We make positioning equipment for optics, probe and camera benches and sell it through dealers. We need a small motorized linear stage for the upper end of our range, about 300 a year.

1. Travel of 100 mm, with a table 60 mm square.
2. Carries 12 kg, lying level.
3. Moves at 20 mm/s and pushes 80 N at that speed. One full motor step moves the table 10 µm or less. It returns to a position within 10 µm from the same side.
4. The table has eight M4 threads at 25 mm pitch on a 50 mm square. The stage bolts down with M4 screws onto that same square, so that two can be stacked crosswise.
5. Table face at most 35 mm above the mounting face. At most 300 mm long and 75 mm wide without the main cable, with nothing below the mounting face. At most 2 kg.
6. Tooling stands up to 50 mm above the table. Driving it into an obstruction at that height must not damage the stage.
7. Users can move the table by hand with the power off. Turning hard against an end must do no damage.
8. It plugs into our existing 24 V controllers by one cable with a 15-pin high-density D-sub plug. They drive two-phase stepper motors at up to 1 A a phase, and read two travel limits and a home signal. A broken limit wire must read as a limit.
9. Clean, dry indoor use. Handling must not rust it. Dealers must be able to regrease it without dismantling.

Precision and finish matter more than price: this is a premium product.

**Design reasoning**

**What the numbers ask for**

The 12 kg load weighs 118 N, which is little. The hard cases are collisions. An obstruction 50 mm above the table acts 65 mm above the screw, so every newton of thrust also tips the table. A hand on the screw can push harder than the motor. The 50 mm bolt square in a narrow body decides where the guide can go.

**Guide and drive: options weighed**

| Choice | Option | Result |
|---|---|---|
| Guide | two bought 7 mm rails | The counterbores for the M4 heads occupy 21 to 29 mm from the centreline. Inside them the rails are at most 35 mm apart. Outside them the 17 mm carriages make the stage 82 mm wide. |
| Guide | **raceways ground into base and table** | rows 41.5 mm apart, (41.5/35)² = 1.4 times the roll stiffness for rows of equal stiffness, and no bolted rail joint |
| Screw | sliding, 1 mm lead, about 35% efficient | 0.02 N m × 2π × 0.35 / 0.001 m = 44 N: too weak |
| Screw | ball screw, 2 mm lead | 85 N before drag, even with half the holding torque at its 600 rpm: too little to spare |
| Screw | **ball screw, 1 mm lead** | 113 N at 90% efficiency |
| Motor | 20 mm frame, about 0.02 N m | about 38 N at speed |
| Motor | 35 mm frame | takes the whole 35 mm height, with no clearance |
| Motor | **28 mm frame, 0.06 N m** | spans heights 1 to 29 mm |

The rails would need less grinding. I accept the grinding because this is a premium product and the underside has to be ground anyway.

**A screw sunk between two ridges**

The base is 190 × 60 mm. Its ridges are 41 mm over the flanks, with a channel between them. The screw runs in the channel, 15 mm above the mounting face. The table is an inverted U over the ridges, with its top at 30 mm.

The nut has an oval flange. Its two screws are 9 mm from the axis, so a round flange around them would need a radius of 11.3 mm, and the channel floor is only 7.5 mm below the axis. The oval's ears clear the sloping walls by about 0.45 mm.

**One ball row a side**

Each side has 55 balls of 2.5 mm. Gothic arches with 45° contact let one row carry load up, down and sideways. Plastic end caps lift the balls out and return them through the table's legs. A thin wire keeps each loaded row in place when the table is off the base.

- Motor stall: 0.06 N m gives 340 N. At 65 mm that is 22 N m, or about 90 N on the worst ball.
- Hand force in the same collision: 740 N gives 48 N m, or about 200 N on a ball.
- A ball dents the arch at about 450 N. These ball loads are estimates still to be tested.

**Thrust from motor to base**

| Link | Needed | Available |
|---|---|---|
| Motor at 1,200 rpm | 80 N | 113 N before drag, taking a third of holding torque |
| Ball screw | 740 N by hand | 750 N |
| Four M3 screws, nut block to table | 740 N in a collision | 4 × 1,500 × 0.15 = 900 N by friction, if each is tightened to 1,500 N |
| Two angular-contact bearings | 740 N | rating to be confirmed with the order |
| Two M3 bracket screws | 740 × 13 / (2 × 5) = 960 N each | about 2,260 N at yield in class A2-70 (5.03 mm² × 450 MPa) |
| Far support, as a stop | 740 N | the foot's inner end starts to lift at about 1,700 N (estimate) |

There is no reducer. The motor end takes all the screw's thrust. The far bearing floats 0.3 mm each way, so growth of the screw does not load it.

**A knob that gives way**

Fingers can put 0.4 N m on a fixed knob, which is 2,260 N at the nut and three times the screw's rating. The knob therefore drives through a spring ball in a countersink. It rides out at 0.13 N m at most: 0.13 × 2π × 0.9 / 0.001 = 735 N.

**Pieces, materials and processes**

At 300 a year, tooling for castings or mouldings does not pay. Everything made here starts from bar, sheet, tube or wire.

| Pieces | Material | Process and what it asks |
|---|---|---|
| Base, table | stainless 420, raceways at 55 HRC | milled soft, induction hardened, ground; raceways open at both ends |
| End caps | acetal | milled; ball turns open from below |
| End plates, ball retainers, flag, coupling cover, cable plate | stainless 304 | laser-cut flat, no bends |
| Retaining wires | stainless 304 | bent |
| Nut block, far support | stainless 303 | milled |
| Motor bracket | aluminium 6061-T6 | milled, left bare |
| Bearing ring, spacer | steel C45 | turned, blackened |
| Locknut | steel C45 | sawn from hexagon bar, threaded, blackened |
| Hand knob | aluminium 6061-T6 | turned, knurled, anodised |
| Buffers | NBR | cut from tube |
| Sensor boards | FR4 | etched and soldered |

Bought parts are the motor, ball screw with nut, bearings, disc coupling, balls, ball plunger, light gates, chip resistors, plug, connectors, stand-offs, cables, cable sleeve, ties and fasteners.

**Limits, wires and the last 2 mm**

Three light gates sit in pockets beside the screw, and a flag on the nut block shades them. The limits switch at ±51 mm and the rubber buffers touch at ±52 mm. Stopping from 20 mm/s in 1 mm takes 0.2 m/s², or 2.4 N for 12 kg. Each output conducts while its beam is clear, so a broken wire reads as a limit. Each board carries a resistor for its gate's LED, which would burn out straight on the supply. At 24 V and 7 mA the resistor takes at most 0.17 W, so a 0.25 W chip is enough.

Nothing electrical moves. The sensor leads lie in an open way in the floor and pass under the bracket. They join the motor leads in a sleeve tied to the bracket's side, and one cable goes on to the plug.

**Assembly and service**

1. Fit the dowels, far support, harness and sensor boards to the base.
2. Build bracket, bearings, screw, coupling, motor and knob as one drive. Lower it into the channel, push it onto the dowels and screw it fast. Plug in the motor and tie the harness to the bracket's side.
3. Slide the loaded table on from the free end, over the nut block's tongue, and fasten the block from above.
4. Tighten the nut's screws along the channel with a 150 mm driver, so the nut settles in line with the screw.
5. Bond the far bearing with the table at that end, and fit its clip.

Grease enters through a hole in each side of the table. The screw is open from above. To bolt the stage down, run the table to each end in turn. M4 × 10 screws reach 4.5 mm into another stage's table.

**Check against the brief**

| Need | Verdict |
|---|---|
| 100 mm travel, 60 mm table | met; buffers 2 mm beyond each end |
| 12 kg level | met; centred, 118 / (2 × 19 × 0.71) = 4.4 N a ball; centred over the table's edge it tips with 3.5 N m, a sixth of the motor's collision |
| 20 mm/s with 80 N | to be tested; 113 N before drag leaves only 33 N, or 0.006 N m at the screw, for the drag itself |
| 10 µm a step | met: 1 mm / 200 steps = 5 µm |
| Return within 10 µm | to be tested |
| Bolt patterns, stacking | met: eight M4 threads at 25 mm pitch in the table, eight M4 holes on the same 50 mm grid in the base; the upper stage's 1.7 kg counts as payload |
| 35 mm height | met: 30 mm |
| 300 mm length, 75 mm width | met: 268.5 mm, and about 63 mm over the motor lead |
| Nothing below the mounting face | not met as drawn; the solid parts clear it, with 0.4 mm at the far support's screw heads, but the loose motor lead is laid only 0.15 mm clear and can sag; a third cable tie must hold it up against the cable sleeve, and the lead's path has to be worked out with it, since the lead enters that sleeve by a loop 16 mm wide, which the tie would draw tight; the sensor leads hang loose under the bracket too, 1.9 mm clear, and need a hold there; then to be tested |
| 2 kg | met by estimate: 1.7 kg |
| Collision at 50 mm | to be tested; margins above |
| Hand force | to be tested; 735 N against 750 N is a thin margin, so the torque at which the knob's plunger rides out must be measured, also to show that the weakest plunger still turns the screw against its drag with the power off |
| Controller, plug, wire break | not met as drawn, and to be tested once changed, also for whether the light gates' small output current can switch the controller's inputs; the motor's 0.67 A a phase is within the controller's 1 A, and a broken limit wire reads as a limit, but the plug's pin order is still to be agreed with the controller, and the plug must be wired in the order your existing controllers use. The value of the boards' LED resistors waits for the voltage of the controller's sensor supply: with about 1.2 V across the LED, (5 − 1.2) / 0.007 = 540 Ω at 5 V, or 3,300 Ω at 24 V |
| Rust | to be tested; base, table and bracket are stainless or aluminium, and the knob's plunger, which fingers touch, is stainless, as a blackened one would rust there; but the ball screw, bearings, balls, ring, spacer, locknut and the far bearing's clip rely on grease, and the heads of the far support's class 12.9 screws, open to the underside, must be greased too |
| Regreasing | met for guide and screw; the screw's bearings are shielded and keep their first grease |
| Price | not costed |

**Trade-offs I accept**

- There is no encoder, so a lost step goes unseen until the next homing.
- There is no brake, so the stage is for level use only.
- The channel is open to dust.
- The sensor pockets soften the ridges. They yield an estimated 1.3 to 2.0 µm under a 100 N pinch, against 1.0 µm without pockets.
- Changing the motor means taking off the table and the drive, because the base covers the lower motor screws.

The model that follows doesn't yet have the third cable tie, the hold for the sensor leads, the agreed pin order or the resistors' value. All of them hold up its release, since each mends something the brief asks for.

design.py (build123d, millimetres) builds the pieces and their assembly, and ends with product, the parts list, where each made piece names the folder of its shop programs. Its other words: bodies: what moves as one, the first standing still; joins: how the copies of a body hold; joints: a tree, each at 0 in the pose drawn; flexible: thin and springy; stops: copies that meet at the end of a range; couples: gears, screws, belts and cables; cables: drawn only; order: each copy with the way it comes from, and how far; show: about six seconds of the product at work; in_place: wound, tied or threaded where it sits; carries: the load of its use; yearly: how many are made in a year; spec: the ratings, loads, sizes and flows of such a product; drives: what moves each axis; tools: tool points with their payload; unit: two parts of one bought reducer or screw. Part 1 of 2:

FILE: design.py
"""Motorized linear stage: 60 mm table, 100 mm travel, ball raceways ground into base and table."""
import math

from build123d import *


# ---- Threads: pitch, tap drill, clearance hole
THREAD = {2: (0.4, 1.6, 2.2), 2.5: (0.45, 2.05, 2.9), 3: (0.5, 2.5, 3.4), 4: (0.7, 3.3, 4.5)}
FINE_PITCH = 0.75  # bearing ring and locknut
MOUTH = 0.2  # countersink at a tapped or reamed hole, a side
EDGE = 0.5  # chamfer of outer edges
LEAD_IN = 0.3

# ---- Axis
TRAVEL, OVERRUN = 100, 2
STROKE = TRAVEL / 2 + OVERRUN  # from the middle to a buffer
AXIS_Z = 15
LEAD = 1

# ---- Base
BASE_L, WIDTH = 190, 60
LEDGE_Z, RIDGE_Z = 13.5, 23.5
FLANK_Y = 20.5
CHANNEL_Y, FLOOR_Z, WALL_LEAN, FLOOR_R = 16, 7.5, 25, 4
FOOT_Y = CHANNEL_Y - (RIDGE_Z - FLOOR_Z) * math.tan(math.radians(WALL_LEAN))
FLANK_R, END_BEVEL = 2.3, 0.6  # blend at the foot of each flank; chamfer round the end faces
GRID = 50  # mounting holes of base and table
MOUNT_SPOTS = [(i * GRID, s * GRID / 2) for i in (-1.5, -0.5, 0.5, 1.5) for s in (-1, 1)]
MOUNT_BORE, END_HOLE_Y, END_HOLE_Z = 8, 18, 7
MOUNT_SINK, END_THREAD = 8, 6  # depths
WIRE_Y, WIRE_Z, WIRE_D = 4, 4, 4
WIRE_DEEP = 30
DOWEL_Y, DOWEL_Z, DOWEL_D, DOWEL_L, DOWEL_OUT = 14, 10, 4, 8, 2.5
DOWEL_CORE = 3.5  # drilled soft; the dowel holes, the motor end and the far support's seat are ground true to the raceways after hardening
PRESS = 0.02  # interference of a dowel in its hole
LOCATE = 0.03  # play of a tongue or foot between the walls that locate it

# ---- Ball guide. A ball bears 450 N before it dents the arch; a stall against a fixture 50 above the table (22 N m) puts 90 N on it.
BALL_D, BALL_COUNT = 2.5, 55  # balls of one circuit
RACE_Y, RACE_Z = 20.75, 20.5
ARCH_R, CONTACT = 0.52 * BALL_D, 45  # gothic arch: the radius of its flanks, and the angle at which a ball bears on them
RELIEF_W, BASE_RELIEF, TABLE_RELIEF = 1, 2.1, 1.5  # slot at the root of each arch, deep from the balls' line, for the wheel's tip, grease and the retaining wire
EASE, EASE_L = 0.015, 5  # the table's raceways are crowned: they fall away toward each end, so that a ball enters without load
ENTRY_ANGLE, TABLE_ENTRY_L, BASE_ENTRY_L = 30, 0.6, 1.2  # lead-in cone at each end of a raceway
TURN_R, WAY_W = 3.55, 2.7  # half turn in a cap, and width of the return way
TURN_Y, RETURN_Y = RACE_Y + TURN_R, RACE_Y + 2 * TURN_R
WAY_Z0, WAY_Z1 = RACE_Z - WAY_W / 2, RACE_Z + WAY_W / 2
REBATE_Y0, REBATE_Y1 = 22.8, RETURN_Y + WAY_W / 2  # seat of a ball retainer
RETAINER_T, RETAINER_PLAY = 2.66, 0.25
KEEPER_D, KEEPER_R, KEEPER_HOOK_Y = 0.5, 0.75, 24  # the wire that keeps a loaded row in the table off the base: its size, bends and hooks
KEEPER_Y = RACE_Y - WAY_W / 2 - KEEPER_D / 2
KEEPER_SLOT, KEEPER_SLOT_R = KEEPER_D - 0.03, 6  # grips a hook, in the cap's outer face

# ---- Table and its caps
TABLE_L, TABLE_Z, ROOF_Z, SKIRT_Z, LEG_Y, TOP_BEVEL = 60, 30, 24, 18, 21, 1.3
PAD_Z, PAD_Y, GROOVE_W = 23, 10.5, 5  # two ground pads under the roof seat the nut block, and the groove between them takes its tongue
M4_SPOTS = [(i * GRID / 2, j * GRID / 2) for i in (-1, 0, 1) for j in (-1, 0, 1) if i or j]
M4_THREAD = 6
M3_SQUARE = 32
M3_SPOTS = [(i * M3_SQUARE / 2, j * M3_SQUARE / 2) for i in (-1, 1) for j in (-1, 1)]
M2_SPOTS = [(-0.5, -4.2), (-6.5, -4.2)]
RETAINER_PITCH = 25
RETAINER_SPOTS = [(i * RETAINER_PITCH / 2, j * GRID / 2) for i in (-1, 1) for j in (-1, 1)]
M2_BORE, M2_SINK = 4.3, 2.4  # DIN 974 depth: the heads stay under the top, which is ground after hardening
BLOCK_X = 13  # middle of the nut block
BLOCK_SPOTS = [(i * 8.5, j * 6) for i in (-1, 1) for j in (-1, 1)]
M3_BORE, M3_SINK = 6.5, 4
GREASE_X, GREASE_Z, GREASE_D = 6, 23.5, 2.5
CAP_L, CAP_Z, CAP_SCREW_Y, CAP_SCREW_Z = 6.8, 29.6, 21, 26.8
END_PLATE_T, END_PLATE_HOLE, END_PLATE_SINK_D, SCRAPER_R = 1.52, 2.4, 4.5, 0.95  # countersunk for M2 ISO 10642; a scraper stands in each raceway
GREASE_DEEP, CAP_THREAD = 10, 4.8  # depths
CAP_PIN_Y, CAP_PIN_D, CAP_PIN_L = 12, 2.5, 6
FINGER_Y, FINGER_T, FINGER_L = 19.75, 0.9, 6  # lifts the balls out of the base's raceway
CAP_REBATE_L, CAP_REBATE_R = 5.5, 1.5

# ---- Ball screw, nut block, flag and buffers
SCREW_D, TAIL_D = 8, 3
JOURNAL_D, DRIVE_D, COLLAR_D = 6, 4, 4
NUT_D, NUT_L, NUT_FLANGE_T, NUT_EAR_R, NUT_PCD = 13, 14, 4, 2.3, 18
BLOCK_L, BLOCK_BORE, BLOCK_THREAD = 24, 9, 3.8
BLOCK_TOP = PAD_Z - AXIS_Z
BLOCK_SIDE = [(1.6, -6.5), (10.7, -1.7), (11.3, -0.5), (11.3, BLOCK_TOP)]  # clears the sensors and the channel
TONGUE_W, TONGUE_H, TONGUE_NOSE = GROOVE_W - LOCATE, 0.7, 1
NOTCH_Y, NOTCH_Z, NOTCH_DEEP, NOTCH_R = 6.5, 2.5, 2.8, 2  # for the heads of the nut's screws, which face the open end of the channel
SPIGOT_D, SPIGOT_L, NUT_FLOAT = 11, 1.3, 0.2  # the nut floats that far each way, and is tightened in line with the screw
SEAT_D, SEAT_DEEP = SPIGOT_D + 2 * NUT_FLOAT, SPIGOT_L + 0.2
BUFFER_D, BUFFER_L, BUFFER_WALL = 13, 4, 2
FLAG_T, FLAG_W, FLAG_HEAD_W, FLAG_HEAD_H = 0.61, 6, 10, 5
FLAG_X, FLAG_PITCH, FLAG_SCREW_Z, FLAG_TIP_Z, FLAG_THREAD = 15, 5, 21, 9, 4
FLAG_SEAT_Y = -BLOCK_SIDE[-1][0]
FLAG_Y = FLAG_SEAT_Y - FLAG_T / 2

# ---- Far support. It is a stop too: its foot lies in a seat in the floor, against a shoulder, and its toe lifts only at 1700 N.
SUPPORT_X, SUPPORT_T, SUPPORT_W, SUPPORT_TOP, SUPPORT_BEVEL = -60, 5, 11, 20.5, 2
TAIL_BEARING_D, TAIL_BEARING_W, TAIL_RING_D, SUPPORT_BORE = 7, 3, 4.3, 5.5
TAIL_SEAT_D = TAIL_BEARING_D + 0.1  # room for retaining compound, in which the bearing settles in line with the screw
FOOT_L, FOOT_H, FOOT_BEVEL, FOOT_SCREW_X, FOOT_SCREW_Y = 10, 3, 0.6, 7.5, 3
FOOT_SPOTS = [(SUPPORT_X + FOOT_SCREW_X, s * FOOT_SCREW_Y) for s in (-1, 1)]
SUPPORT_SINK_D, SUPPORT_SINK = 5.2, 2.9  # in the base's underside; DIN 974 depth, so that the heads stay clear of the ground mounting face
SOLE_Z, SOLE_X1, SOLE_Y = FLOOR_Z - FOOT_H, SUPPORT_X + FOOT_L + 0.1, (SUPPORT_W + LOCATE) / 2  # the seat
SOLE_RELIEF_D, SOLE_RELIEF_DEEP = 2.4, 0.3  # in its corners
SOLE_RELIEFS = [(x, s * SUPPORT_W / 2) for x in (SUPPORT_X + 1.15, SOLE_X1 - 1.15) for s in (-1, 1)]
CLIP_GROOVE_D, CLIP_T, CLIP_D = 2.3, 0.6, 6  # DIN 6799
TAIL_FLOAT = 0.3  # each way, so that the far bearing takes no thrust

# ---- Sensors, in pockets at the foot of the near ridge
TRIP = TRAVEL / 2 + OVERRUN / 2 + FLAG_W / 2  # the limits switch halfway between the travel's end and the buffer
BEAM_XS = [FLAG_X - TRIP, FLAG_X + FLAG_W / 2, FLAG_X + TRIP]  # far limit, home, near limit
BOARD_X0, BOARD_X1, BOARD_Y0, BOARD_Y1, BOARD_T = -9.5, 16, -3, 7.1, 1  # from the beam
BOARD_SCREW_X, SOCKET_X, SOCKET_Y, RESISTOR_Y = 6.5, 12, 3.6, 4.8
POCKET_Z, POCKET_PLAY, POCKET_R = 6, 0.5, 2  # shallow, so that the floor between the raceways stays stiff
POCKET_Y1 = FLAG_Y + BOARD_Y1 + POCKET_PLAY
PLUG_ROOM_X1, PLUG_ROOM_W = 24, 7  # from the beam, and from the pockets' inner edge
FLAG_WAY_W, FLAG_WAY_Y, FLAG_WAY_Z = 4, FLAG_Y + 1, FLAG_TIP_Z - 0.7
WIRE_WAY_W, WIRE_WAY_Z = 3, 4.6  # open from above; the boards hold the leads down in it
WIRE_WAY_X0, WIRE_WAY_Y = BEAM_XS[0] + BOARD_X1, POCKET_Y1 - WIRE_WAY_W / 2
EXIT_X, EXIT_Z = BEAM_XS[2] + BOARD_X1 + POCKET_PLAY, 2.5  # an open slot through the base's end, past the table's reach; a plug passes under the bracket

# ---- Motor bracket, from its face on the base
BRACKET_X, BRACKET_L, FLANGE_T = BASE_L / 2, 36, 5.5
FLANGE_X = BRACKET_L - FLANGE_T
FRAME, FRAME_CORNER = 28, 1
BELLY_Z, SHELF_Z, SHELF_BEVEL = 5, 24, 1.5
CROWN_X, CROWN_W, CROWN_Z, CROWN_R = 2, 12, 25.5, 2
EAR_T, EAR_Y, EAR_Z0, EAR_Z1, EAR_R, EAR_BLEND = 5, 25, 2, 13, 2.5, 2
SCALLOP_Y, SCALLOP_Z, SCALLOP_DEEP, SCALLOP_R = 10, 18, 4, 2.5
RING_D, RING_L, RING_THREAD_L, RING_BORE = 16, 3.5, 2.5, 8.6
RING_HOLES, RING_PCD, RING_HOLE_D = 10, 12, 1.6
RING_TAP, RING_CORE = 3.6, 4.8  # depths in the bracket
RING_NOSE_D, RING_RECESS_D, RING_RECESS = 14.8, 12.6, 0.4
BEARING_D, BEARING_W, INNER_RING_D = 15, 5, 8.6
SHOULDER_X, SHOULDER_T, SHOULDER_D = RING_L + 2 * BEARING_W, 1.5, 12.5
ROOM_D = 17.5  # round the coupling
WINDOW_X, WINDOW_L, WINDOW_W, WINDOW_R = 22.5, 15, 8, 2  # in the underside
COVER_T, COVER_LAP, COVER_SCREW, COVER_THREAD = 0.61, 0.5, (23.5, 7), 3
HEAD_WAY_D, HEAD_NOTCH_L, HEAD_NOTCH_Y, HEAD_NOTCH_Z = 4.8, 4, 9, 6.2  # for the lower motor screws
SIDE_HOLES = [(20.6, 15.6, 2.5, 5.5), (20.6, 9.4, 2.5, 3.8), (24.8, 7.5, 2, 3), (32.7, 7.5, 2, 3)]  # x, z, thread, its depth

# ---- Spacer, locknut and coupling
SPACER_D, SPACER_L = 8.5, 1.8
LOCKNUT_L, LOCKNUT_FLATS, LOCKNUT_FACE_D = 4, 10, 9.6  # a deep socket reaches it from the motor's side
COUPLING_D, HUB_L, DISC_GAP, CLAMP_R, CLAMP_TURN = 16, 6, 2, 5, 30
JOURNAL_X = BRACKET_X + RING_L
LOCKNUT_X = BRACKET_X + SHOULDER_X + SPACER_L
COUPLING_X = LOCKNUT_X + LOCKNUT_L + 0.4

# ---- Motor and hand knob
MOTOR_X, MOTOR_L, MOTOR_PITCH, MOTOR_THREAD = BRACKET_X + BRACKET_L, 32, 23, 3.5
MOTOR_SPOTS = [(i * MOTOR_PITCH / 2, j * MOTOR_PITCH / 2) for i in (-1, 1) for j in (-1, 1)]
PILOT_D, PILOT_H, SHAFT_D, SHAFT_FRONT, SHAFT_REAR = 22, 2, 5, 9, 9  # NEMA 11, its shafts cut to order
PILOT_SEAT_D = PILOT_D + 0.1  # the motor settles on the coupling before its screws are tightened
MOTOR_SOCKET_AT, MOTOR_SOCKET = (FRAME / 2, -8.5, MOTOR_L - 4), (4.5, 7.5, 3.5)  # on the rear cap's far side
KNOB_X, KNOB_D, KNOB_L, KNOB_SCREW, KNOB_TURN = MOTOR_X + MOTOR_L + 2.5, 21, 8, 4, 165
KNURL_COUNT, KNURL_DEEP = 60, 0.25
PLUNGER_D, PLUNGER_L, PLUNGER_BALL, PLUNGER_STROKE = 4, 8, 2.5, 0.8
PLUNGER_GAP, PLUNGER_SET, KEEP_GROOVE = 0.05, 0.1, 0.1  # its nose off the shaft; its ball pressed in when seated; the groove's depth
PLUNGER_NOSE = SHAFT_D / 2 + PLUNGER_GAP  # from the axis
DETENT_R = PLUNGER_NOSE - PLUNGER_STROKE + PLUNGER_SET + PLUNGER_BALL / 2  # of the seated ball's centre

# ---- Cable, its plate and its plug
STANDOFF_L, STANDOFF_D = 3, 5
PLATE_X0, PLATE_X1, PLATE_Z0, PLATE_Z1, PLATE_T, PLATE_R = 103.5, 137, 6.5, 19, 1.9, 1.5
PLATE_Y = FRAME / 2 + STANDOFF_L
TIE_XS, TIE_W, TIE_T, TIE_NOTCH = [125.5, 131.5], 2.5, 0.8, 1
PLATE_DIP_W = 7  # the upper edge steps down beside the screw
CABLE_D, SLEEVE_D, LEAD_SLEEVE_D, MOTOR_LEAD_D, SENSOR_LEAD_D = 7.5, 9, 4.6, 2.5, 1.2
SLEEVE_X0, SPLICE_X, SLEEVE_X1 = 108.5, 123, 143
CABLE_Y = PLATE_Y + PLATE_T + SLEEVE_D / 2
LEAD_SLEEVE_OUT = 0.4  # its thin end stands off, to pass the plate's screw
PLUG_X, PLUG_Y, CABLE_BEND = 203.7, -43.7, 23
HOOD_W, HOOD_REAR_W, HOOD_H, HOOD_WALL = 34, 26.5, 16, 1.5
HOOD_FRONT, HOOD_KINK, HOOD_REAR = -2.4, 15.3, 39.6
HOOD_SCREWS = [(-9.4, 34.2), (-11.7, 21.1)]
DSUB_FLANGE, DSUB_POST_PITCH, DSUB_SHELL = (30.8, 0.8, 12.5), 25, (17.7, 9.1, 6)  # D-sub, shell size E

LOW = (Align.CENTER, Align.CENTER, Align.MIN)
HIGH = (Align.CENTER, Align.CENTER, Align.MAX)
OUTWARD = (Align.MIN, Align.CENTER, Align.CENTER)


def span(x0, x1, y0, y1, radius=0):
    """A rectangle between two corners, with round corners if a radius is given."""
    with BuildSketch() as outline:
        with Locations(((x0 + x1) / 2, (y0 + y1) / 2)):
            Rectangle(abs(x1 - x0), abs(y1 - y0))
        if radius:
            fillet(outline.vertices(), radius)
    return outline.sketch


def both_sides(half):
    """The corners of a symmetric outline, from those of its right half."""
    return [*half, *[(-u, v) for u, v in reversed(half)]]


def turned(profile):
    """A round body about z, from its (radius, z) corners."""
    with BuildPart() as body:
        with BuildSketch(Plane.XZ):
            Polygon(*profile, align=None)
        revolve(axis=Axis.Z)
    return body.part


def drill_point(d):
    return d / 2 * math.tan(math.radians(20))


def core_depth(d, deep):
    """The tap drill goes this deep, at its full diameter, under a thread of that depth."""
    return round(deep + 1.5 * THREAD[d][0] + 0.05, 2)


def drilled(d, deep, mouth=0):
    """A blind hole down from z = 0, ending in the drill's point."""
    rim = [(d / 2 + mouth, 0), (d / 2, -mouth)] if mouth else [(d / 2, 0)]
    return turned([(0, 0), *rim, (d / 2, -deep), (0, -deep - drill_point(d))])


def tapped(d, deep, through=False):
    """A tapped hole down from z = 0, with a countersunk mouth."""
    core, end = THREAD[d][1], core_depth(d, deep)
    floor = [(0, -deep)] if through else [(core / 2, -deep), (core / 2, -end), (0, -end - drill_point(core))]
    return turned([(0, 0), (d / 2 + MOUTH, 0), (d / 2, -MOUTH), (d / 2, -deep), *floor])


def reamed(d, deep, core=None):
    """A dowel's hole, drilled a little deeper than it is reamed or ground."""
    core, end = core or d - 0.1, deep + 0.6
    return turned([(0, 0), (d / 2 + MOUTH, 0), (d / 2, -MOUTH), (d / 2, -deep), (core / 2, -deep), (core / 2, -end), (0, -end - drill_point(core))])


def facing(point, way):
    """A place whose z axis points that way."""
    return Plane(origin=point, z_dir=way).location


# ---------------------------------------------------------------- made pieces

def raceway_section(relief):
    """Two gothic arches round a ball, which bears on their four flanks; the slots at their roots reach that far from its centre."""
    with BuildSketch() as race:
        Rectangle(2 * WAY_W, 2 * WAY_W)
        for angle in (CONTACT, 180 - CONTACT, 180 + CONTACT, -CONTACT):
            with PolarLocations(ARCH_R - BALL_D / 2, 1, start_angle=angle):
                Circle(ARCH_R, mode=Mode.INTERSECT)
        Rectangle(2 * relief, RELIEF_W)
    return race.sketch


def entry_depth(length):
    """Of the tip of a cone that narrows to a ball's size in that length."""
    return length + BALL_D / 2 / math.tan(math.radians(ENTRY_ANGLE))


def race_entry(length):
    """The lead-in of a raceway, down from z = 0."""
    return turned([(0, 0), (entry_depth(length) * math.tan(math.radians(ENTRY_ANGLE)), 0), (0, -entry_depth(length))])


def race_ends(length):
    return [facing((e * length / 2, s * RACE_Y, RACE_Z), (e, 0, 0)) for e in (-1, 1) for s in (-1, 1)]


def channel_section():
    with BuildSketch() as channel:
        Polygon(*both_sides([(FOOT_Y, FLOOR_Z), (CHANNEL_Y, RIDGE_Z)]), align=None)
        fillet(channel.vertices().group_by(Axis.Y)[0], FLOOR_R)
    return channel.sketch


def base_section():
    with BuildSketch() as section:
        Polygon(*both_sides([(WIDTH / 2, 0), (WIDTH / 2, LEDGE_Z), (FLANK_Y, LEDGE_Z), (FLANK_Y, RIDGE_Z)]), align=None)
        chamfer([v for v in section.vertices() if (abs(v.X), v.Y) != (FLANK_Y, LEDGE_Z)], EDGE)
        fillet([v for v in section.vertices() if (abs(v.X), v.Y) == (FLANK_Y, LEDGE_Z)], FLANK_R)
        add(channel_section(), mode=Mode.SUBTRACT)
    return section.sketch


def make_base():
    with BuildPart() as base:
        extrude(Plane.YZ * base_section(), amount=BASE_L / 2, both=True)
        chamfer([edge for end in base.faces().filter_by(Axis.X) for edge in end.edges()], END_BEVEL)
        with BuildSketch(Plane.YZ):  # raceways
            with Locations((RACE_Y, RACE_Z), (-RACE_Y, RACE_Z)):
                add(raceway_section(BASE_RELIEF))
        extrude(amount=BASE_L / 2, both=True, mode=Mode.SUBTRACT)
        with Locations(*race_ends(BASE_L)):
            add(race_entry(BASE_ENTRY_L), mode=Mode.SUBTRACT)
        with Locations(*[(x, y, LEDGE_Z + FLANK_R) for x, y in MOUNT_SPOTS]):  # for M4 ISO 4762 on a 50 mm grid
            CounterBoreHole(THREAD[4][2] / 2, MOUNT_BORE / 2, MOUNT_SINK + FLANK_R, RIDGE_Z)
        with BuildSketch(Plane.XY.offset(POCKET_Z)):  # sensor pockets, with room to draw their plugs
            for x in BEAM_XS:
                add(span(x + BOARD_X0 - POCKET_PLAY, x + BOARD_X1 + POCKET_PLAY, FLAG_Y + BOARD_Y0 - POCKET_PLAY, POCKET_Y1, POCKET_R))
                add(span(x, x + PLUG_ROOM_X1, POCKET_Y1 - PLUG_ROOM_W, POCKET_Y1, POCKET_R))
        extrude(amount=RIDGE_Z, mode=Mode.SUBTRACT)
        with BuildSketch(Plane.XY.offset(FLAG_WAY_Z)):
            add(span(BEAM_XS[0], BEAM_XS[2], FLAG_WAY_Y - FLAG_WAY_W / 2, FLAG_WAY_Y + FLAG_WAY_W / 2))
        extrude(amount=RIDGE_Z, mode=Mode.SUBTRACT)
        with BuildSketch(Plane.XY.offset(WIRE_WAY_Z)):  # wire way, under the boards
            with Locations(((WIRE_WAY_X0 + BASE_L / 2) / 2, WIRE_WAY_Y)):
                SlotOverall(BASE_L / 2 - WIRE_WAY_X0, WIRE_WAY_W)
        extrude(amount=RIDGE_Z, mode=Mode.SUBTRACT)
        with BuildSketch(Plane.XY.offset(EXIT_Z)):  # the sensor leads leave here
            add(span(EXIT_X, BASE_L, POCKET_Y1 - PLUG_ROOM_W, POCKET_Y1, POCKET_R))
        extrude(amount=RIDGE_Z, mode=Mode.SUBTRACT)
        with Locations(*[(x + s * BOARD_SCREW_X, FLAG_Y, POCKET_Z) for x in BEAM_XS for s in (-1, 1)]):
            add(tapped(2, POCKET_Z, through=True), mode=Mode.SUBTRACT)
        with BuildSketch(Plane.XY.offset(SOLE_Z)):  # seat of the far support
            add(span(SUPPORT_X, SOLE_X1, -SOLE_Y, SOLE_Y))
        extrude(amount=RIDGE_Z, mode=Mode.SUBTRACT)
        with Locations(*[(x, y, SOLE_Z - SOLE_RELIEF_DEEP) for x, y in SOLE_RELIEFS]):
            Cylinder(SOLE_RELIEF_D / 2, RIDGE_Z, align=LOW, mode=Mode.SUBTRACT)
        with Locations(*[facing((x, y, 0), (0, 0, -1)) for x, y in FOOT_SPOTS]):
            CounterBoreHole(THREAD[2.5][2] / 2, SUPPORT_SINK_D / 2, SUPPORT_SINK, FLOOR_Z)
        with Locations(*[facing((e * BASE_L / 2, s * END_HOLE_Y, END_HOLE_Z), (e, 0, 0)) for e in (-1, 1) for s in (-1, 1)]):
            add(tapped(3, END_THREAD), mode=Mode.SUBTRACT)
        with Locations(*[facing((-BASE_L / 2, s * WIRE_Y, WIRE_Z), (-1, 0, 0)) for s in (-1, 1)]):
            add(drilled(WIRE_D, WIRE_DEEP, MOUTH), mode=Mode.SUBTRACT)
        with Locations(*[facing((BASE_L / 2, s * DOWEL_Y, DOWEL_Z), (1, 0, 0)) for s in (-1, 1)]):
            add(reamed(DOWEL_D - PRESS, DOWEL_L - DOWEL_OUT + 0.5, DOWEL_CORE), mode=Mode.SUBTRACT)
    return base.part


def saddle_section(top):
    """The outline that the table, its caps and their plates share."""
    with BuildSketch() as section:
        add(span(-WIDTH / 2, WIDTH / 2, SKIRT_Z, top))
        chamfer(section.vertices().group_by(Axis.Y)[-1], top - TABLE_Z + TOP_BEVEL)
        add(span(-LEG_Y, LEG_Y, SKIRT_Z, ROOF_Z), mode=Mode.SUBTRACT)
    return section.sketch


CROWNED = [(-TABLE_L / 2, EASE), (EASE_L - TABLE_L / 2, 0), (TABLE_L / 2 - EASE_L, 0), (TABLE_L / 2, EASE)]  # along a raceway of the table: x, and how much deeper it is


def make_table():
    with BuildPart() as table:
        with BuildSketch(Plane.YZ):
            add(saddle_section(TABLE_Z))
            for s in (-1, 1):  # return ways, the seats of their retainers, and the nut block's pads
                add(span(s * (REBATE_Y1 - WAY_W), s * REBATE_Y1, SKIRT_Z, WAY_Z1), mode=Mode.SUBTRACT)
                add(span(s * REBATE_Y0, s * REBATE_Y1, SKIRT_Z, WAY_Z0), mode=Mode.SUBTRACT)
                add(span(s * GROOVE_W / 2, s * PAD_Y, PAD_Z, ROOF_Z))
        extrude(amount=TABLE_L / 2, both=True)
        chamfer(table.edges().filter_by(Axis.Y).group_by(Axis.Z)[-1], LEAD_IN)
        for s in (-1, 1):  # raceways
            loft([Plane.YZ.offset(x) * Pos(s * (RACE_Y + ease), RACE_Z) * raceway_section(TABLE_RELIEF) for x, ease in CROWNED], ruled=True, mode=Mode.SUBTRACT)
        with Locations(*race_ends(TABLE_L)):
            add(race_entry(TABLE_ENTRY_L), mode=Mode.SUBTRACT)
        top = Plane.XY.offset(TABLE_Z)
        with Locations(top):
            with Locations(*[(x, y) for x, y in M4_SPOTS if y]):
                add(tapped(4, M4_THREAD), mode=Mode.SUBTRACT)
            for d, spots in ((4, [(x, y) for x, y in M4_SPOTS if not y]), (3, M3_SPOTS), (2, M2_SPOTS)):
                with Locations(*spots):
                    add(tapped(d, TABLE_Z - PAD_Z, through=True), mode=Mode.SUBTRACT)
            with Locations(*RETAINER_SPOTS):
                CounterBoreHole(THREAD[2][2] / 2, M2_BORE / 2, M2_SINK, TABLE_Z - SKIRT_Z)
            with Locations(*[(BLOCK_X + x, y) for x, y in BLOCK_SPOTS]):
                CounterBoreHole(THREAD[3][2] / 2, M3_BORE / 2, M3_SINK, TABLE_Z - SKIRT_Z)
        for e in (-1, 1):
            with Locations(*[facing((e * TABLE_L / 2, s * CAP_SCREW_Y, CAP_SCREW_Z), (e, 0, 0)) for s in (-1, 1)]):
                add(tapped(2, CAP_THREAD), mode=Mode.SUBTRACT)
            with Locations(*[facing((e * TABLE_L / 2, s * CAP_PIN_Y, CAP_SCREW_Z), (e, 0, 0)) for s in (-1, 1)]):
                add(reamed(CAP_PIN_D - PRESS, CAP_PIN_L / 2 + 0.5), mode=Mode.SUBTRACT)
            with Locations(facing((GREASE_X, e * WIDTH / 2, GREASE_Z), (0, e, 0))):  # grease way to the ball row
                add(drilled(GREASE_D, GREASE_DEEP), mode=Mode.SUBTRACT)
    return table.part


def make_end_cap():
    """Its face on the table lies at x = 0."""
    with BuildPart() as cap:
        extrude(Plane.YZ * saddle_section(CAP_Z), amount=CAP_L)
        with BuildSketch(Plane.XY.offset(RACE_Z)):  # fingers
            for s in (-1, 1):
                add(span(0, FINGER_L, s * FINGER_Y, s * LEG_Y))
        extrude(amount=FINGER_T / 2, both=True)
        with BuildSketch(Plane.XY.offset(RACE_Z)):  # slots for the retaining wires' hooks
            with Locations((CAP_L - KEEPER_D + KEEPER_SLOT_R, 0)):
                SlotCenterToCenter(2 * KEEPER_HOOK_Y, 2 * KEEPER_SLOT_R, rotation=90)
        extrude(amount=KEEPER_SLOT / 2, both=True, mode=Mode.SUBTRACT)
        with BuildSketch(Plane.XY.offset(SKIRT_Z)):  # half turns, round their return guides
            with Locations((0, TURN_Y), (0, -TURN_Y)):
                Circle(TURN_R + WAY_W / 2)
                Circle(TURN_R - WAY_W / 2, mode=Mode.SUBTRACT)
        extrude(amount=WAY_Z1 - SKIRT_Z, mode=Mode.SUBTRACT)
        with BuildSketch(Plane.XY.offset(SKIRT_Z)):  # seats of the retainers' ends
            add(span(-CAP_L, CAP_REBATE_L, -REBATE_Y1, REBATE_Y1, CAP_REBATE_R))
        extrude(amount=WAY_Z0 - SKIRT_Z, mode=Mode.SUBTRACT)
        with Locations(*[facing((CAP_L, s * CAP_SCREW_Y, CAP_SCREW_Z), (1, 0, 0)) for s in (-1, 1)]):
            Hole(THREAD[2][2] / 2, CAP_L)
        with Locations(*[facing((0, s * CAP_PIN_Y, CAP_SCREW_Z), (-1, 0, 0)) for s in (-1, 1)]):
            add(drilled(CAP_PIN_D + 0.05, CAP_PIN_L / 2 + 0.5, MOUTH), mode=Mode.SUBTRACT)
    return cap.part


def end_plate_outline():
    with BuildSketch() as outline:
        add(saddle_section(CAP_Z))
        for s in (-1, 1):  # scrapers
            with Locations((s * (RACE_Y + SCRAPER_R / 2), RACE_Z)):
                SlotCenterToCenter(SCRAPER_R, 2 * SCRAPER_R)
    return outline.sketch


def make_end_plate():
    """Its face on the cap lies at z = 0; y is the height over the mounting face."""
    with BuildPart() as plate:
        extrude(end_plate_outline(), amount=END_PLATE_T)
        with Locations(*[(s * CAP_SCREW_Y, CAP_SCREW_Z, END_PLATE_T) for s in (-1, 1)]):
            CounterSinkHole(END_PLATE_HOLE / 2, END_PLATE_SINK_D / 2, END_PLATE_T, 90)
    return plate.part


KEEPER_X, KEEPER_HOOK = TABLE_L / 2 + CAP_L - KEEPER_D / 2, KEEPER_HOOK_Y - KEEPER_Y


def make_retaining_wire():
    """Along x, with its hooks toward +y."""
    with BuildPart() as wire:
        with BuildLine() as path:
            FilletPolyline((-KEEPER_X, KEEPER_HOOK), (-KEEPER_X, 0), (KEEPER_X, 0), (KEEPER_X, KEEPER_HOOK), radius=KEEPER_R)
        with BuildSketch(Plane((-KEEPER_X, KEEPER_HOOK, 0), z_dir=(0, -1, 0))):
            Circle(KEEPER_D / 2)
        sweep(path=path.line)
    return wire.part


def ball_retainer_outline():
    """About the line of its screws; its ends widen under the half turns."""
    inner, outer, tab = (y - GRID / 2 for y in (REBATE_Y0 + RETAINER_PLAY, REBATE_Y1 - RETAINER_PLAY, LEG_Y))
    root, end = TABLE_L / 2 + RETAINER_PLAY, TABLE_L / 2 + CAP_REBATE_L - RETAINER_PLAY
    with BuildSketch() as outline:
        Polygon(*both_sides([(root, inner), (root, tab), (end, tab), (end, outer)]), align=None)
        fillet(outline.vertices().group_by(Axis.Y)[-1], CAP_REBATE_R)
    return outline.sketch


def make_ball_retainer():
    with BuildPart() as retainer:
        extrude(ball_retainer_outline(), amount=RETAINER_T)
        with GridLocations(RETAINER_PITCH, 0, 2, 1):
            Hole(2 / 2)  # M2
    return retainer.part


def tongue_outline():
    """Its nose leads it into the table's groove."""
    with BuildSketch() as outline:
        add(span(2 * EDGE - BLOCK_L / 2, BLOCK_L / 2, -TONGUE_W / 2, TONGUE_W / 2))
        chamfer(outline.vertices().group_by(Axis.X)[0], TONGUE_NOSE)
    return outline.sketch


def make_nut_block():
    """About the screw's axis, which runs along x."""
    with BuildPart() as block:
        with BuildSketch(Plane.YZ):
            Polygon(*both_sides(BLOCK_SIDE), align=None)
            Circle(BLOCK_BORE / 2, mode=Mode.SUBTRACT)
            with GridLocations(NUT_PCD, 0, 2, 1):
                Circle(THREAD[2.5][2] / 2, mode=Mode.SUBTRACT)
        extrude(amount=BLOCK_L / 2, both=True)
        chamfer(block.edges().filter_by(Axis.Y).group_by(Axis.Z)[-1].sort_by(Axis.X)[0], EDGE)  # the table's pads ride up here
        extrude(Pos(0, 0, BLOCK_TOP) * tongue_outline(), amount=TONGUE_H)
        with BuildSketch(Plane.YZ.offset(-BLOCK_L / 2)):  # notches for the screws' heads
            for s in (-1, 1):
                add(span(s * NOTCH_Y, s * BLOCK_L, -BLOCK_L, NOTCH_Z, NOTCH_R))
        extrude(amount=NOTCH_DEEP, mode=Mode.SUBTRACT)
        with Locations(facing((BLOCK_L / 2, 0, 0), (1, 0, 0))):
            CounterSinkHole(SEAT_D / 2, SEAT_D / 2 + LEAD_IN, SEAT_DEEP, 90)
        with Locations(*[(x, y, BLOCK_TOP) for x, y in BLOCK_SPOTS]):
            add(tapped(3, BLOCK_THREAD), mode=Mode.SUBTRACT)
        with Locations(*[facing((FLAG_X - BLOCK_X + s * FLAG_PITCH / 2, FLAG_SEAT_Y, FLAG_SCREW_Z - AXIS_Z), (0, -1, 0)) for s in (-1, 1)]):
            add(tapped(2, FLAG_THREAD), mode=Mode.SUBTRACT)
    return block.part


def flag_outline():
    head, tip = FLAG_HEAD_W / 2, FLAG_TIP_Z - FLAG_SCREW_Z
    with BuildSketch() as outline:
        Polygon(*both_sides([(FLAG_W / 2, tip), (FLAG_W / 2, -FLAG_HEAD_H), (head, -FLAG_HEAD_H / 2), (head, FLAG_HEAD_H / 2)]), align=None)
        fillet(outline.vertices().group_by(Axis.Y)[-1], 1)
    return outline.sketch


def make_flag():
    with BuildPart() as flag:
        extrude(flag_outline(), amount=FLAG_T)
        with GridLocations(FLAG_PITCH, 0, 2, 1):
            Hole(THREAD[2][2] / 2)
    return flag.part


def make_buffer():
    with BuildPart() as buffer:
        with BuildSketch():
            Circle(BUFFER_D / 2)
            Circle(BUFFER_D / 2 - BUFFER_WALL, mode=Mode.SUBTRACT)
        extrude(amount=BUFFER_L)
    return buffer.part


def support_outline():
    with BuildSketch() as outline:
        add(span(-SUPPORT_W / 2, SUPPORT_W / 2, SOLE_Z - AXIS_Z, SUPPORT_TOP - AXIS_Z))
        chamfer(outline.vertices().group_by(Axis.Y)[-1], SUPPORT_BEVEL)
    return outline.sketch


def make_far_support():
    """About the screw's axis; its outer face lies at x = 0."""
    with BuildPart() as support:
        extrude(Plane.YZ * support_outline(), amount=SUPPORT_T)
        with BuildSketch(Plane.XY.offset(SOLE_Z - AXIS_Z)):  # foot
            add(span(0, FOOT_L, -SUPPORT_W / 2, SUPPORT_W / 2))
        extrude(amount=FOOT_H)
        chamfer(support.edges().group_by(Axis.Z)[0], FOOT_BEVEL)
        with Locations(facing((0, 0, 0), (-1, 0, 0))):
            CounterSinkHole(TAIL_SEAT_D / 2, TAIL_SEAT_D / 2 + LEAD_IN, TAIL_BEARING_W, 90)  # for a 683 bearing
            Hole(SUPPORT_BORE / 2)
        with Locations(*[facing((FOOT_SCREW_X, s * FOOT_SCREW_Y, SOLE_Z - AXIS_Z), (0, 0, -1)) for s in (-1, 1)]):
            add(tapped(2.5, FOOT_H, through=True), mode=Mode.SUBTRACT)
    return support.part


def frame_outline():
    """The NEMA 11 square that the motor and its flange share."""
    with BuildSketch() as outline:
        Rectangle(FRAME, FRAME)
        chamfer(outline.vertices(), FRAME_CORNER)
    return outline.sketch


def make_motor_bracket():
    """Its face on the base lies at x = 0; heights are those over the mounting face."""
    side, core = FRAME / 2, RING_D - FINE_PITCH
    with BuildPart() as bracket:
        with BuildSketch(Plane.YZ) as body:
            add(span(-side, side, BELLY_Z, SHELF_Z))
            chamfer(body.vertices().group_by(Axis.Y)[-1], SHELF_BEVEL)
        extrude(amount=FLANGE_X)
        with BuildSketch(Plane.YZ.offset(FLANGE_X)):
            with Locations((0, AXIS_Z)):
                add(frame_outline())
        extrude(amount=FLANGE_T)
        with BuildSketch(Plane.YZ) as ears:
            add(span(-EAR_Y, EAR_Y, EAR_Z0, EAR_Z1))
            fillet(ears.vertices(), EAR_R)
            add(span(-side, side, EAR_Z1, SCALLOP_Z))
            fillet([v for v in ears.vertices() if (round(abs(v.X), 3), round(v.Y, 3)) == (side, EAR_Z1)], EAR_BLEND)
            add(span(-side, side, EAR_Z0, BELLY_Z), mode=Mode.SUBTRACT)
        extrude(amount=EAR_T)
        with BuildSketch(Plane.XY.offset(SHELF_Z)):  # crown over the bearings, blended into the flange
            add(span(CROWN_X, FLANGE_X, -CROWN_W / 2 - CROWN_R, CROWN_W / 2 + CROWN_R))
            for s in (-1, 1):
                add(span(-FRAME, FLANGE_X, s * CROWN_W / 2, s * FRAME, CROWN_R), mode=Mode.SUBTRACT)
        extrude(amount=CROWN_Z - SHELF_Z)
        with BuildSketch(Plane.YZ):
            for s in (-1, 1):
                add(span(s * SCALLOP_Y, s * FRAME, SCALLOP_Z, 2 * SHELF_Z, SCALLOP_R))
        extrude(amount=SCALLOP_DEEP, mode=Mode.SUBTRACT)
        bore = [(RING_D / 2 + MOUTH, 0), (RING_D / 2, MOUTH), (RING_D / 2, RING_TAP), (core / 2, RING_TAP), (core / 2, RING_CORE),
                (BEARING_D / 2, RING_CORE), (BEARING_D / 2, SHOULDER_X), (SHOULDER_D / 2, SHOULDER_X), (SHOULDER_D / 2, SHOULDER_X + SHOULDER_T),
                (ROOM_D / 2, SHOULDER_X + SHOULDER_T), (ROOM_D / 2, BRACKET_L - PILOT_H - 0.2), (PILOT_SEAT_D / 2, BRACKET_L - PILOT_H - 0.2),
                (PILOT_SEAT_D / 2, BRACKET_L - LEAD_IN), (PILOT_SEAT_D / 2 + LEAD_IN, BRACKET_L)]  # ends in the seat for the NEMA 11 pilot
        with Locations(facing((0, 0, AXIS_Z), (1, 0, 0))):
            add(turned([(0, 0), *bore, (0, BRACKET_L)]), mode=Mode.SUBTRACT)
        with BuildSketch(Plane.YZ):  # way for the lower motor screws
            with Locations(*[(y, AXIS_Z + z) for y, z in MOTOR_SPOTS if z < 0]):
                Circle(HEAD_WAY_D / 2)
        extrude(amount=FLANGE_X, mode=Mode.SUBTRACT)
        with BuildSketch():
            for s in (-1, 1):
                with Locations((FLANGE_X - HEAD_NOTCH_L / 2, s * (HEAD_NOTCH_Y + 5))):
                    SlotOverall(10, HEAD_NOTCH_L, rotation=90)
        extrude(amount=HEAD_NOTCH_Z, mode=Mode.SUBTRACT)
        with BuildSketch():  # window to the coupling and the locknut
            with Locations((WINDOW_X, 0)):
                RectangleRounded(WINDOW_L, WINDOW_W, WINDOW_R)
        extrude(amount=AXIS_Z, mode=Mode.SUBTRACT)
        with Locations(*[facing((BRACKET_L, y, AXIS_Z + z), (1, 0, 0)) for y, z in MOTOR_SPOTS]):
            Hole(THREAD[2.5][2] / 2, FLANGE_T)
        with Locations(*[facing((0, s * END_HOLE_Y, END_HOLE_Z), (-1, 0, 0)) for s in (-1, 1)]):
            Hole(THREAD[3][2] / 2, EAR_T)
        with Locations(*[facing((0, s * DOWEL_Y, DOWEL_Z), (-1, 0, 0)) for s in (-1, 1)]):
            add(reamed(DOWEL_D + 0.02, DOWEL_OUT + 0.5), mode=Mode.SUBTRACT)
        with Locations(*[facing((COVER_SCREW[0], s * COVER_SCREW[1], BELLY_Z), (0, 0, -1)) for s in (-1, 1)]):
            add(tapped(2, COVER_THREAD), mode=Mode.SUBTRACT)
        for x, z, d, deep in SIDE_HOLES:  # the cable plate fits on either side
            with Locations(*[facing((x, s * side, z), (0, s, 0)) for s in (-1, 1)]):
                add(tapped(d, deep), mode=Mode.SUBTRACT)
    return bracket.part


def make_bearing_ring():
    """Screws into the bracket, M16 x 0.75, and presses on the outer rings."""
    with BuildPart() as ring:
        add(turned([(RING_BORE / 2 + LEAD_IN, 0), (RING_D / 2 - LEAD_IN, 0), (RING_D / 2, LEAD_IN), (RING_D / 2, RING_THREAD_L - LEAD_IN),
                    (RING_NOSE_D / 2, RING_THREAD_L + LEAD_IN), (RING_NOSE_D / 2, RING_L), (RING_RECESS_D / 2, RING_L),
                    (RING_RECESS_D / 2, RING_L - RING_RECESS), (RING_BORE / 2, RING_L - RING_RECESS), (RING_BORE / 2, LEAD_IN)]))
        with Locations(facing((0, 0, 0), (0, 0, -1))):
            with PolarLocations(RING_PCD / 2, RING_HOLES):  # for a pin spanner
                add(drilled(RING_HOLE_D, RING_HOLE_D), mode=Mode.SUBTRACT)
    return ring.part


def make_bearing_spacer():
    with BuildPart() as spacer:
        with BuildSketch():
            Circle(SPACER_D / 2)
            Circle(JOURNAL_D / 2 + 0.05, mode=Mode.SUBTRACT)
        extrude(amount=SPACER_L)
    return spacer.part


def make_locknut():
    with BuildPart() as nut:
        with BuildSketch():
            RegularPolygon(LOCKNUT_FLATS / 2, 6, major_radius=False)
        extrude(amount=LOCKNUT_L)
        face, bevel = LOCKNUT_FACE_D / 2, 1.5 * math.tan(math.radians(30))
        add(turned([(0, 0), (face, 0), (face + 1.5, bevel), (face + 1.5, LOCKNUT_L - bevel), (face, LOCKNUT_L), (0, LOCKNUT_L)]), mode=Mode.INTERSECT)
        Hole(JOURNAL_D / 2)  # M6 x 0.75
        with Locations(facing((0, LOCKNUT_FLATS / 2, LOCKNUT_L / 2), (0, 1, 0))):
            Hole(2 / 2, LOCKNUT_FLATS / 2)  # M2 set screw
    return nut.part


def make_hand_knob():
    with BuildPart() as knob:
        Cylinder(KNOB_D / 2, KNOB_L, align=LOW)
        chamfer(knob.edges().filter_by(GeomType.CIRCLE), EDGE)
        with BuildSketch():  # straight knurl
            with PolarLocations(KNOB_D / 2, KNURL_COUNT):
                RegularPolygon(KNURL_DEEP, 4)
        extrude(amount=KNOB_L, mode=Mode.SUBTRACT)
        with Locations(facing((0, 0, 0), (0, 0, -1))):
            CounterSinkHole(SHAFT_D / 2 + 0.01, SHAFT_D / 2 + LEAD_IN, KNOB_L, 90)
        with Locations(facing((KNOB_D / 2, 0, KNOB_SCREW), (1, 0, 0))):
            Hole(PLUNGER_D / 2, KNOB_D / 2)  # M4 ball plunger
    return knob.part


def coupling_cover_outline():
    """About the middle of the window."""
    with BuildSketch() as outline:
        RectangleRounded(WINDOW_L + COVER_LAP, 2 * COVER_SCREW[1] + 4, 1.5)
    return outline.sketch


def make_coupling_cover():
    with BuildPart() as cover:
        extrude(coupling_cover_outline(), amount=COVER_T)
        with Locations(*[(COVER_SCREW[0] - WINDOW_X, s * COVER_SCREW[1]) for s in (-1, 1)]):
            Hole(THREAD[2][2] / 2)
    return cover.part


PLATE_SPOTS = [(BRACKET_X + x - PLATE_X0, z - PLATE_Z0) for x, z, d, _ in SIDE_HOLES if d == 2.5]


def cable_plate_outline():
    with BuildSketch() as outline:
        add(span(0, PLATE_X1 - PLATE_X0, 0, PLATE_Z1 - PLATE_Z0, PLATE_R))
        with Locations(*[(x - PLATE_X0, z) for x in TIE_XS for z in (0, PLATE_Z1 - PLATE_Z0)]):  # notches for the ties
            Rectangle(TIE_W + 0.5, 2 * TIE_NOTCH, mode=Mode.SUBTRACT)
        with Locations((PLATE_SPOTS[0][0], PLATE_Z1 - PLATE_Z0)):
            Rectangle(PLATE_DIP_W, 1.4, mode=Mode.SUBTRACT)
        fillet([v for v in outline.vertices() if PLATE_R + 1 < v.X < PLATE_X1 - PLATE_X0 - PLATE_R - 1], 0.3)
    return outline.sketch


def make_cable_plate():
    with BuildPart() as plate:
        extrude(cable_plate_outline(), amount=PLATE_T)
        with Locations(*PLATE_SPOTS):
            Hole(THREAD[2.5][2] / 2)
    return plate.part


def make_sensor_board():
    """About the interrupter's beam."""
    with BuildPart() as board:
        extrude(span(BOARD_X0, BOARD_X1, BOARD_Y0, BOARD_Y1, POCKET_R - POCKET_PLAY), amount=BOARD_T)
        with GridLocations(2 * BOARD_SCREW_X, 0, 2, 1):
            Hole(THREAD[2][2] / 2)
    return board.part


# ---------------------------------------------------------------- bought units

SCREW_TIP = SUPPORT_X - TAIL_FLOAT - CLIP_T - 0.8 - JOURNAL_X
SCREW_THREAD_END = SUPPORT_X + SUPPORT_T + 0.5 - JOURNAL_X
LOCK_THREAD = (2 * BEARING_W + 1, LOCKNUT_X + LOCKNUT_L + 0.2 - JOURNAL_X)


def make_ball_screw():
    """Along z, from the shoulder that bears on the thrust pair."""
    groove = SUPPORT_X - TAIL_FLOAT - JOURNAL_X
    collar = SUPPORT_X + TAIL_BEARING_W + TAIL_FLOAT - JOURNAL_X
    end = COUPLING_X + HUB_L - JOURNAL_X
    tail = TAIL_D / 2 - 0.005
    return turned([(0, SCREW_TIP), (tail - LEAD_IN, SCREW_TIP), (tail, SCREW_TIP + LEAD_IN), (tail, groove - CLIP_T - 0.05),
                   (CLIP_GROOVE_D / 2, groove - CLIP_T - 0.05), (CLIP_GROOVE_D / 2, groove), (tail, groove), (tail, collar),
                   (COLLAR_D / 2, collar), (COLLAR_D / 2, SCREW_THREAD_END), (SCREW_D / 2 - LEAD_IN, SCREW_THREAD_END),
                   (SCREW_D / 2, SCREW_THREAD_END + LEAD_IN), (SCREW_D / 2, 0), (JOURNAL_D / 2, 0), (JOURNAL_D / 2, LOCK_THREAD[1] - LEAD_IN),
                   (JOURNAL_D / 2 - LEAD_IN, LOCK_THREAD[1]), (DRIVE_D / 2, LOCK_THREAD[1]), (DRIVE_D / 2, end - LEAD_IN), (DRIVE_D / 2 - LEAD_IN, end), (0, end)])


def make_ball_nut():
    """Along z, from the face of its flange."""
    with BuildPart() as nut:
        with BuildSketch() as flange:
            Circle(NUT_D / 2)
            with GridLocations(NUT_PCD, 0, 2, 1):
                Circle(NUT_EAR_R)
            lean = math.acos((NUT_D / 2 - NUT_EAR_R) / (NUT_PCD / 2))
            hub, ear = Vector(NUT_D / 2, 0).rotate(Axis.Z, math.degrees(lean)), Vector(NUT_EAR_R, 0).rotate(Axis.Z, math.degrees(lean))
            Polygon(*both_sides([(hub.X, -hub.Y), (NUT_PCD / 2 + ear.X, -ear.Y), (NUT_PCD / 2 + ear.X, ear.Y), (hub.X, hub.Y)]), align=None)
        extrude(flange.sketch, amount=NUT_FLANGE_T)
        Cylinder(NUT_D / 2, NUT_L, align=LOW)
        Cylinder(SPIGOT_D / 2, SPIGOT_L, align=HIGH)
        chamfer(nut.edges().group_by(Axis.Z)[0], LEAD_IN)
        Hole(SCREW_D / 2)
        with GridLocations(NUT_PCD, 0, 2, 1):
            Hole(2.5 / 2)  # M2.5
    return nut.part


def make_inner_ring(bore, outside, width):
    with BuildPart() as ring:
        Cylinder(outside / 2, width, align=LOW)
        Hole(bore / 2)
    return ring.part


def make_outer_ring(inside, outside, width):
    """With its balls and shields, which stand back from the faces."""
    rim, back = outside / 2 - (outside - inside) / 5, 0.3
    return turned([(inside / 2 + 0.04, back), (rim, back), (rim, 0), (outside / 2 - 0.15, 0), (outside / 2, 0.15), (outside / 2, width - 0.15),
                   (outside / 2 - 0.15, width), (rim, width), (rim, width - back), (inside / 2 + 0.04, width - back)])


CLAMP_SEAT = 2.5


def make_coupling_hub(bore):
    """A slit hub, from its outer face; two posts carry the disc."""
    with BuildPart() as hub:
        Cylinder(COUPLING_D / 2, HUB_L, align=LOW)
        chamfer(hub.edges().filter_by(GeomType.CIRCLE), LEAD_IN)
        with Locations((0, 0, HUB_L)):
            with PolarLocations(CLAMP_R + 0.8, 2, start_angle=90 if bore == DRIVE_D else 135):
                Cylinder(1.5, DISC_GAP / 2 - 0.15, align=LOW)
        Hole(bore / 2)
        Box(COUPLING_D / 2, 0.6, HUB_L, align=(Align.MIN, Align.CENTER, Align.MIN), mode=Mode.SUBTRACT)
        with Locations(facing((CLAMP_R, CLAMP_SEAT, HUB_L / 2), (0, 1, 0))):
            Cylinder(M2_BORE / 2, COUPLING_D / 2, align=LOW, mode=Mode.SUBTRACT)
            Hole(THREAD[2][2] / 2, CLAMP_SEAT)
            Hole(2 / 2)
    return hub.part


def make_coupling_disc():
    with BuildPart() as disc:
        Cylinder(COUPLING_D / 2 - 0.3, 0.3)
        Hole(SHAFT_D / 2 + 0.6)
    return disc.part

def make_motor():
    """NEMA 11. Its face lies at z = 0 and its body above."""
    with BuildPart() as motor:
        extrude(frame_outline(), amount=MOTOR_L)
        fillet(motor.edges().filter_by(Axis.Z), FRAME_CORNER)
        Cylinder(PILOT_D / 2 - 0.01, PILOT_H, align=HIGH)
        chamfer(motor.edges().group_by(Axis.Z)[0], LEAD_IN)
        with Locations(*[(x, y, MOTOR_L) for x, y in MOTOR_SPOTS]):  # corners of the rear cap
            Box(FRAME - MOTOR_PITCH + 0.2, FRAME - MOTOR_PITCH + 0.2, 1.5, align=HIGH, mode=Mode.SUBTRACT)
        with Locations(*[facing((x, y, 0), (0, 0, -1)) for x, y in MOTOR_SPOTS]):
            Hole(2.5 / 2, MOTOR_THREAD)
        Hole(SHAFT_D / 2 + 0.04)
        with Locations((0, 0, MOTOR_L / 2)):  # the stator's bore
            Cylinder(7.7, 20.2, mode=Mode.SUBTRACT)
        with Locations(MOTOR_SOCKET_AT):  # JST ZH socket, four poles; it grips the plug
            Box(*MOTOR_SOCKET, align=OUTWARD)
            with Locations((1, 0, 0)):
                Box(MOTOR_SOCKET[0], 5.96, 2.46, align=OUTWARD, mode=Mode.SUBTRACT)
    return motor.part


def make_motor_plug():
    """JST ZH, four poles; its nose lies at x = 0."""
    with BuildPart() as plug:
        Box(5, 6, 2.5, align=OUTWARD)
        with Locations((4, 0, 0)):
            Box(1, MOTOR_SOCKET[1], MOTOR_SOCKET[2], align=OUTWARD)
        with Locations(facing((5, 0, 0), (1, 0, 0))):
            Hole(MOTOR_LEAD_D / 2 + 0.05, 0.9)
    return plug.part


def make_motor_rotor():
    with BuildPart() as rotor:
        with Locations((0, 0, -SHAFT_FRONT)):
            Cylinder(SHAFT_D / 2, SHAFT_FRONT + MOTOR_L + SHAFT_REAR, align=LOW)
        chamfer(rotor.edges().filter_by(GeomType.CIRCLE), LEAD_IN)
        with Locations((0, 0, MOTOR_L / 2)):
            Cylinder(7.5, 20)
        with Locations((0, 0, KNOB_X + KNOB_SCREW - MOTOR_X)):  # ring groove and countersink, for the knob's ball
            Torus(SHAFT_D / 2 - KEEP_GROOVE + PLUNGER_BALL / 2, PLUNGER_BALL / 2, mode=Mode.SUBTRACT)
            with Locations(facing((0, DETENT_R - PLUNGER_BALL / math.sqrt(2), 0), (0, 1, 0))):
                Cone(0, PLUNGER_BALL, PLUNGER_BALL, align=LOW, mode=Mode.SUBTRACT)
    return rotor.part


def make_interrupter():
    with BuildPart() as fork:
        Box(4, 5, 4, align=LOW)
        with Locations((0, 0, 1.2)):
            Box(4, 2, 4, align=LOW, mode=Mode.SUBTRACT)
    return fork.part


def make_led_resistor():
    """Chip resistor, size 1206."""
    with BuildPart() as resistor:
        Box(3.2, 1.6, 0.55, align=LOW)
    return resistor.part


def make_sensor_socket():
    """JST SH, three poles; its mouth faces +x."""
    with BuildPart() as socket:
        with Locations((0.45, 0)):
            Box(4.25, 5, 2.95, align=LOW)
        with Locations((1.5, 0, 0.63)):  # grips the plug
            Box(4, 3.96, 1.88, align=LOW, mode=Mode.SUBTRACT)
    return socket.part


def make_sensor_plug():
    with BuildPart() as plug:
        with Locations((2, 0, 0.62)):
            Box(5, 4, 1.9, align=LOW)
        with Locations((4.1, 0, 0.62)):
            Box(0.8, 5, 1.9, align=LOW)
        with Locations(facing((4.5, 0, 1.55), (1, 0, 0))):
            Hole(SENSOR_LEAD_D / 2 + 0.05, 3)
    return plug.part


def make_standoff():
    return make_inner_ring(2.7, STANDOFF_D, STANDOFF_L)


def make_cable_sleeve():
    thin, thick, end, splice = LEAD_SLEEVE_D / 2, SLEEVE_D / 2, SLEEVE_X1 - SLEEVE_X0, SPLICE_X - SLEEVE_X0
    with BuildPart() as sleeve:
        with BuildSketch(Plane.XZ) as wall:
            Polygon((0, splice - 3), (thick, splice - 3), (thick, end - 8), (thick - 0.4, end - 7), (thick - 0.4, end),
                    (CABLE_D / 2 + 0.05, end), (CABLE_D / 2 + 0.05, splice), (0, splice), align=None)
            fillet([v for v in wall.vertices() if (v.X, v.Y) == (thick, splice - 3)], 2.5)
        revolve(axis=Axis.Z)
        with Locations((LEAD_SLEEVE_OUT, 0)):
            Cylinder(thin, splice, align=LOW)
            Cylinder(thin - 0.3, splice, align=LOW, mode=Mode.SUBTRACT)
    return sleeve.part


def make_cable_tie():
    """Drawn tight round the sleeve, whose axis is z, and the plate's notches; y points up."""
    back, top, foot = PLATE_Y - CABLE_Y, PLATE_Z1 - TIE_NOTCH - AXIS_Z, PLATE_Z0 + TIE_NOTCH - AXIS_Z

    def touch(x, y, side):
        turn = math.atan2(y, x) + side * math.acos(SLEEVE_D / 2 / math.hypot(x, y))
        return SLEEVE_D / 2 * math.cos(turn), SLEEVE_D / 2 * math.sin(turn)

    with BuildSketch() as bundle:
        with BuildLine():
            Polyline(touch(back, top, -1), (back, top), (back, foot), (back + PLATE_T, foot), touch(back + PLATE_T, foot, 1))
            ThreePointArc(touch(back + PLATE_T, foot, 1), (SLEEVE_D / 2, 0), touch(back, top, -1))
        make_face()
    with BuildPart() as tie:
        with BuildSketch():
            offset(bundle.sketch, TIE_T)
            add(bundle.sketch, mode=Mode.SUBTRACT)
        extrude(amount=TIE_W / 2, both=True)
        with Locations(Location((0, 0, 0), (0, 0, -35)) * Location((SLEEVE_D / 2 + TIE_T + 1.3, 0, 0))):  # ratchet head
            Box(3, 4, 4.4)
    return tie.part


def hood_outline():
    with BuildSketch() as outline:
        with BuildLine():
            for s in (-1, 1):
                Line((s * HOOD_W / 2, HOOD_FRONT), (s * HOOD_W / 2, HOOD_KINK))
                ThreePointArc((s * HOOD_W / 2, HOOD_KINK), (s * ((HOOD_W + HOOD_REAR_W) / 4 - 0.6), (HOOD_KINK + HOOD_REAR) / 2), (s * HOOD_REAR_W / 2, HOOD_REAR))
            Line((-HOOD_W / 2, HOOD_FRONT), (HOOD_W / 2, HOOD_FRONT))
            Line((-HOOD_REAR_W / 2, HOOD_REAR), (HOOD_REAR_W / 2, HOOD_REAR))
        make_face()
        fillet(outline.vertices().group_by(Axis.Y)[-1], 2)
        fillet(outline.vertices().group_by(Axis.Y)[1], 8)
    return outline.sketch


def make_plug_hood():
    """One of two equal halves; the plug's flange lies at y = 0 and the cable leaves toward +y."""
    with BuildPart() as hood:
        extrude(hood_outline(), amount=HOOD_H / 2)
        fillet(hood.edges().group_by(Axis.Z)[-1], 0.8)
        chamfer(hood.edges().group_by(Axis.Z)[0], 0.25)
        with BuildSketch():
            offset(hood_outline(), -HOOD_WALL)
            add(span(-HOOD_W, HOOD_W, -HOOD_W, DSUB_FLANGE[1]), mode=Mode.SUBTRACT)
            with Locations(*[(s * x, y) for x, y in HOOD_SCREWS for s in (-1, 1)]):  # bosses
                Circle(3, mode=Mode.SUBTRACT)
            add(span(-HOOD_W, HOOD_W, HOOD_REAR - 5, HOOD_REAR), mode=Mode.SUBTRACT)  # cord grip
        extrude(amount=HOOD_H / 2 - HOOD_WALL, mode=Mode.SUBTRACT)
        with BuildSketch():  # slot for the flange, and its windows in the sides
            add(span(-DSUB_FLANGE[0] / 2 - 0.1, DSUB_FLANGE[0] / 2 + 0.1, 0, DSUB_FLANGE[1]))
            for s in (-1, 1):
                add(span(s * DSUB_FLANGE[0] / 2, s * HOOD_W, -0.2, DSUB_FLANGE[1] + 0.4))
        extrude(amount=DSUB_FLANGE[2] / 2, mode=Mode.SUBTRACT)
        with BuildSketch(Plane.XZ):  # mouth, for the shell and the posts
            Rectangle(DSUB_SHELL[0] + 3, DSUB_SHELL[1] + 2)
            Rectangle(HOOD_W + 1, 6)
        extrude(amount=-HOOD_FRONT, mode=Mode.SUBTRACT)
        with Locations(facing((0, HOOD_REAR, 0), (0, 1, 0))):
            Hole(CABLE_D / 2, 6)
        with Locations(*[(x, y, HOOD_H / 2) for x, y in HOOD_SCREWS]):
            CounterSinkHole(1.35, 2.8, HOOD_H / 2, 90)
        with Locations(*[facing((-x, y, 0), (0, 0, -1)) for x, y in HOOD_SCREWS]):
            Hole(2.5 / 2, 5)
    return hood.part


def make_hood_screw():
    with BuildPart() as screw:
        add(turned([(0, 0), (2.5, 0), (1.25, -1.25), (1.25, -12), (0, -12)]))
        with BuildSketch():  # cross recess
            Rectangle(2.8, 0.6)
            Rectangle(0.6, 2.8)
        extrude(amount=-1, mode=Mode.SUBTRACT)
    return screw.part


def d_outline(wall=0):
    with BuildSketch() as outline:
        Trapezoid(DSUB_SHELL[0] + 1.2 - 2 * wall, DSUB_SHELL[1] - 2 * wall, 80, rotation=180)
        fillet(outline.vertices(), 2.6 - wall)
    return outline.sketch
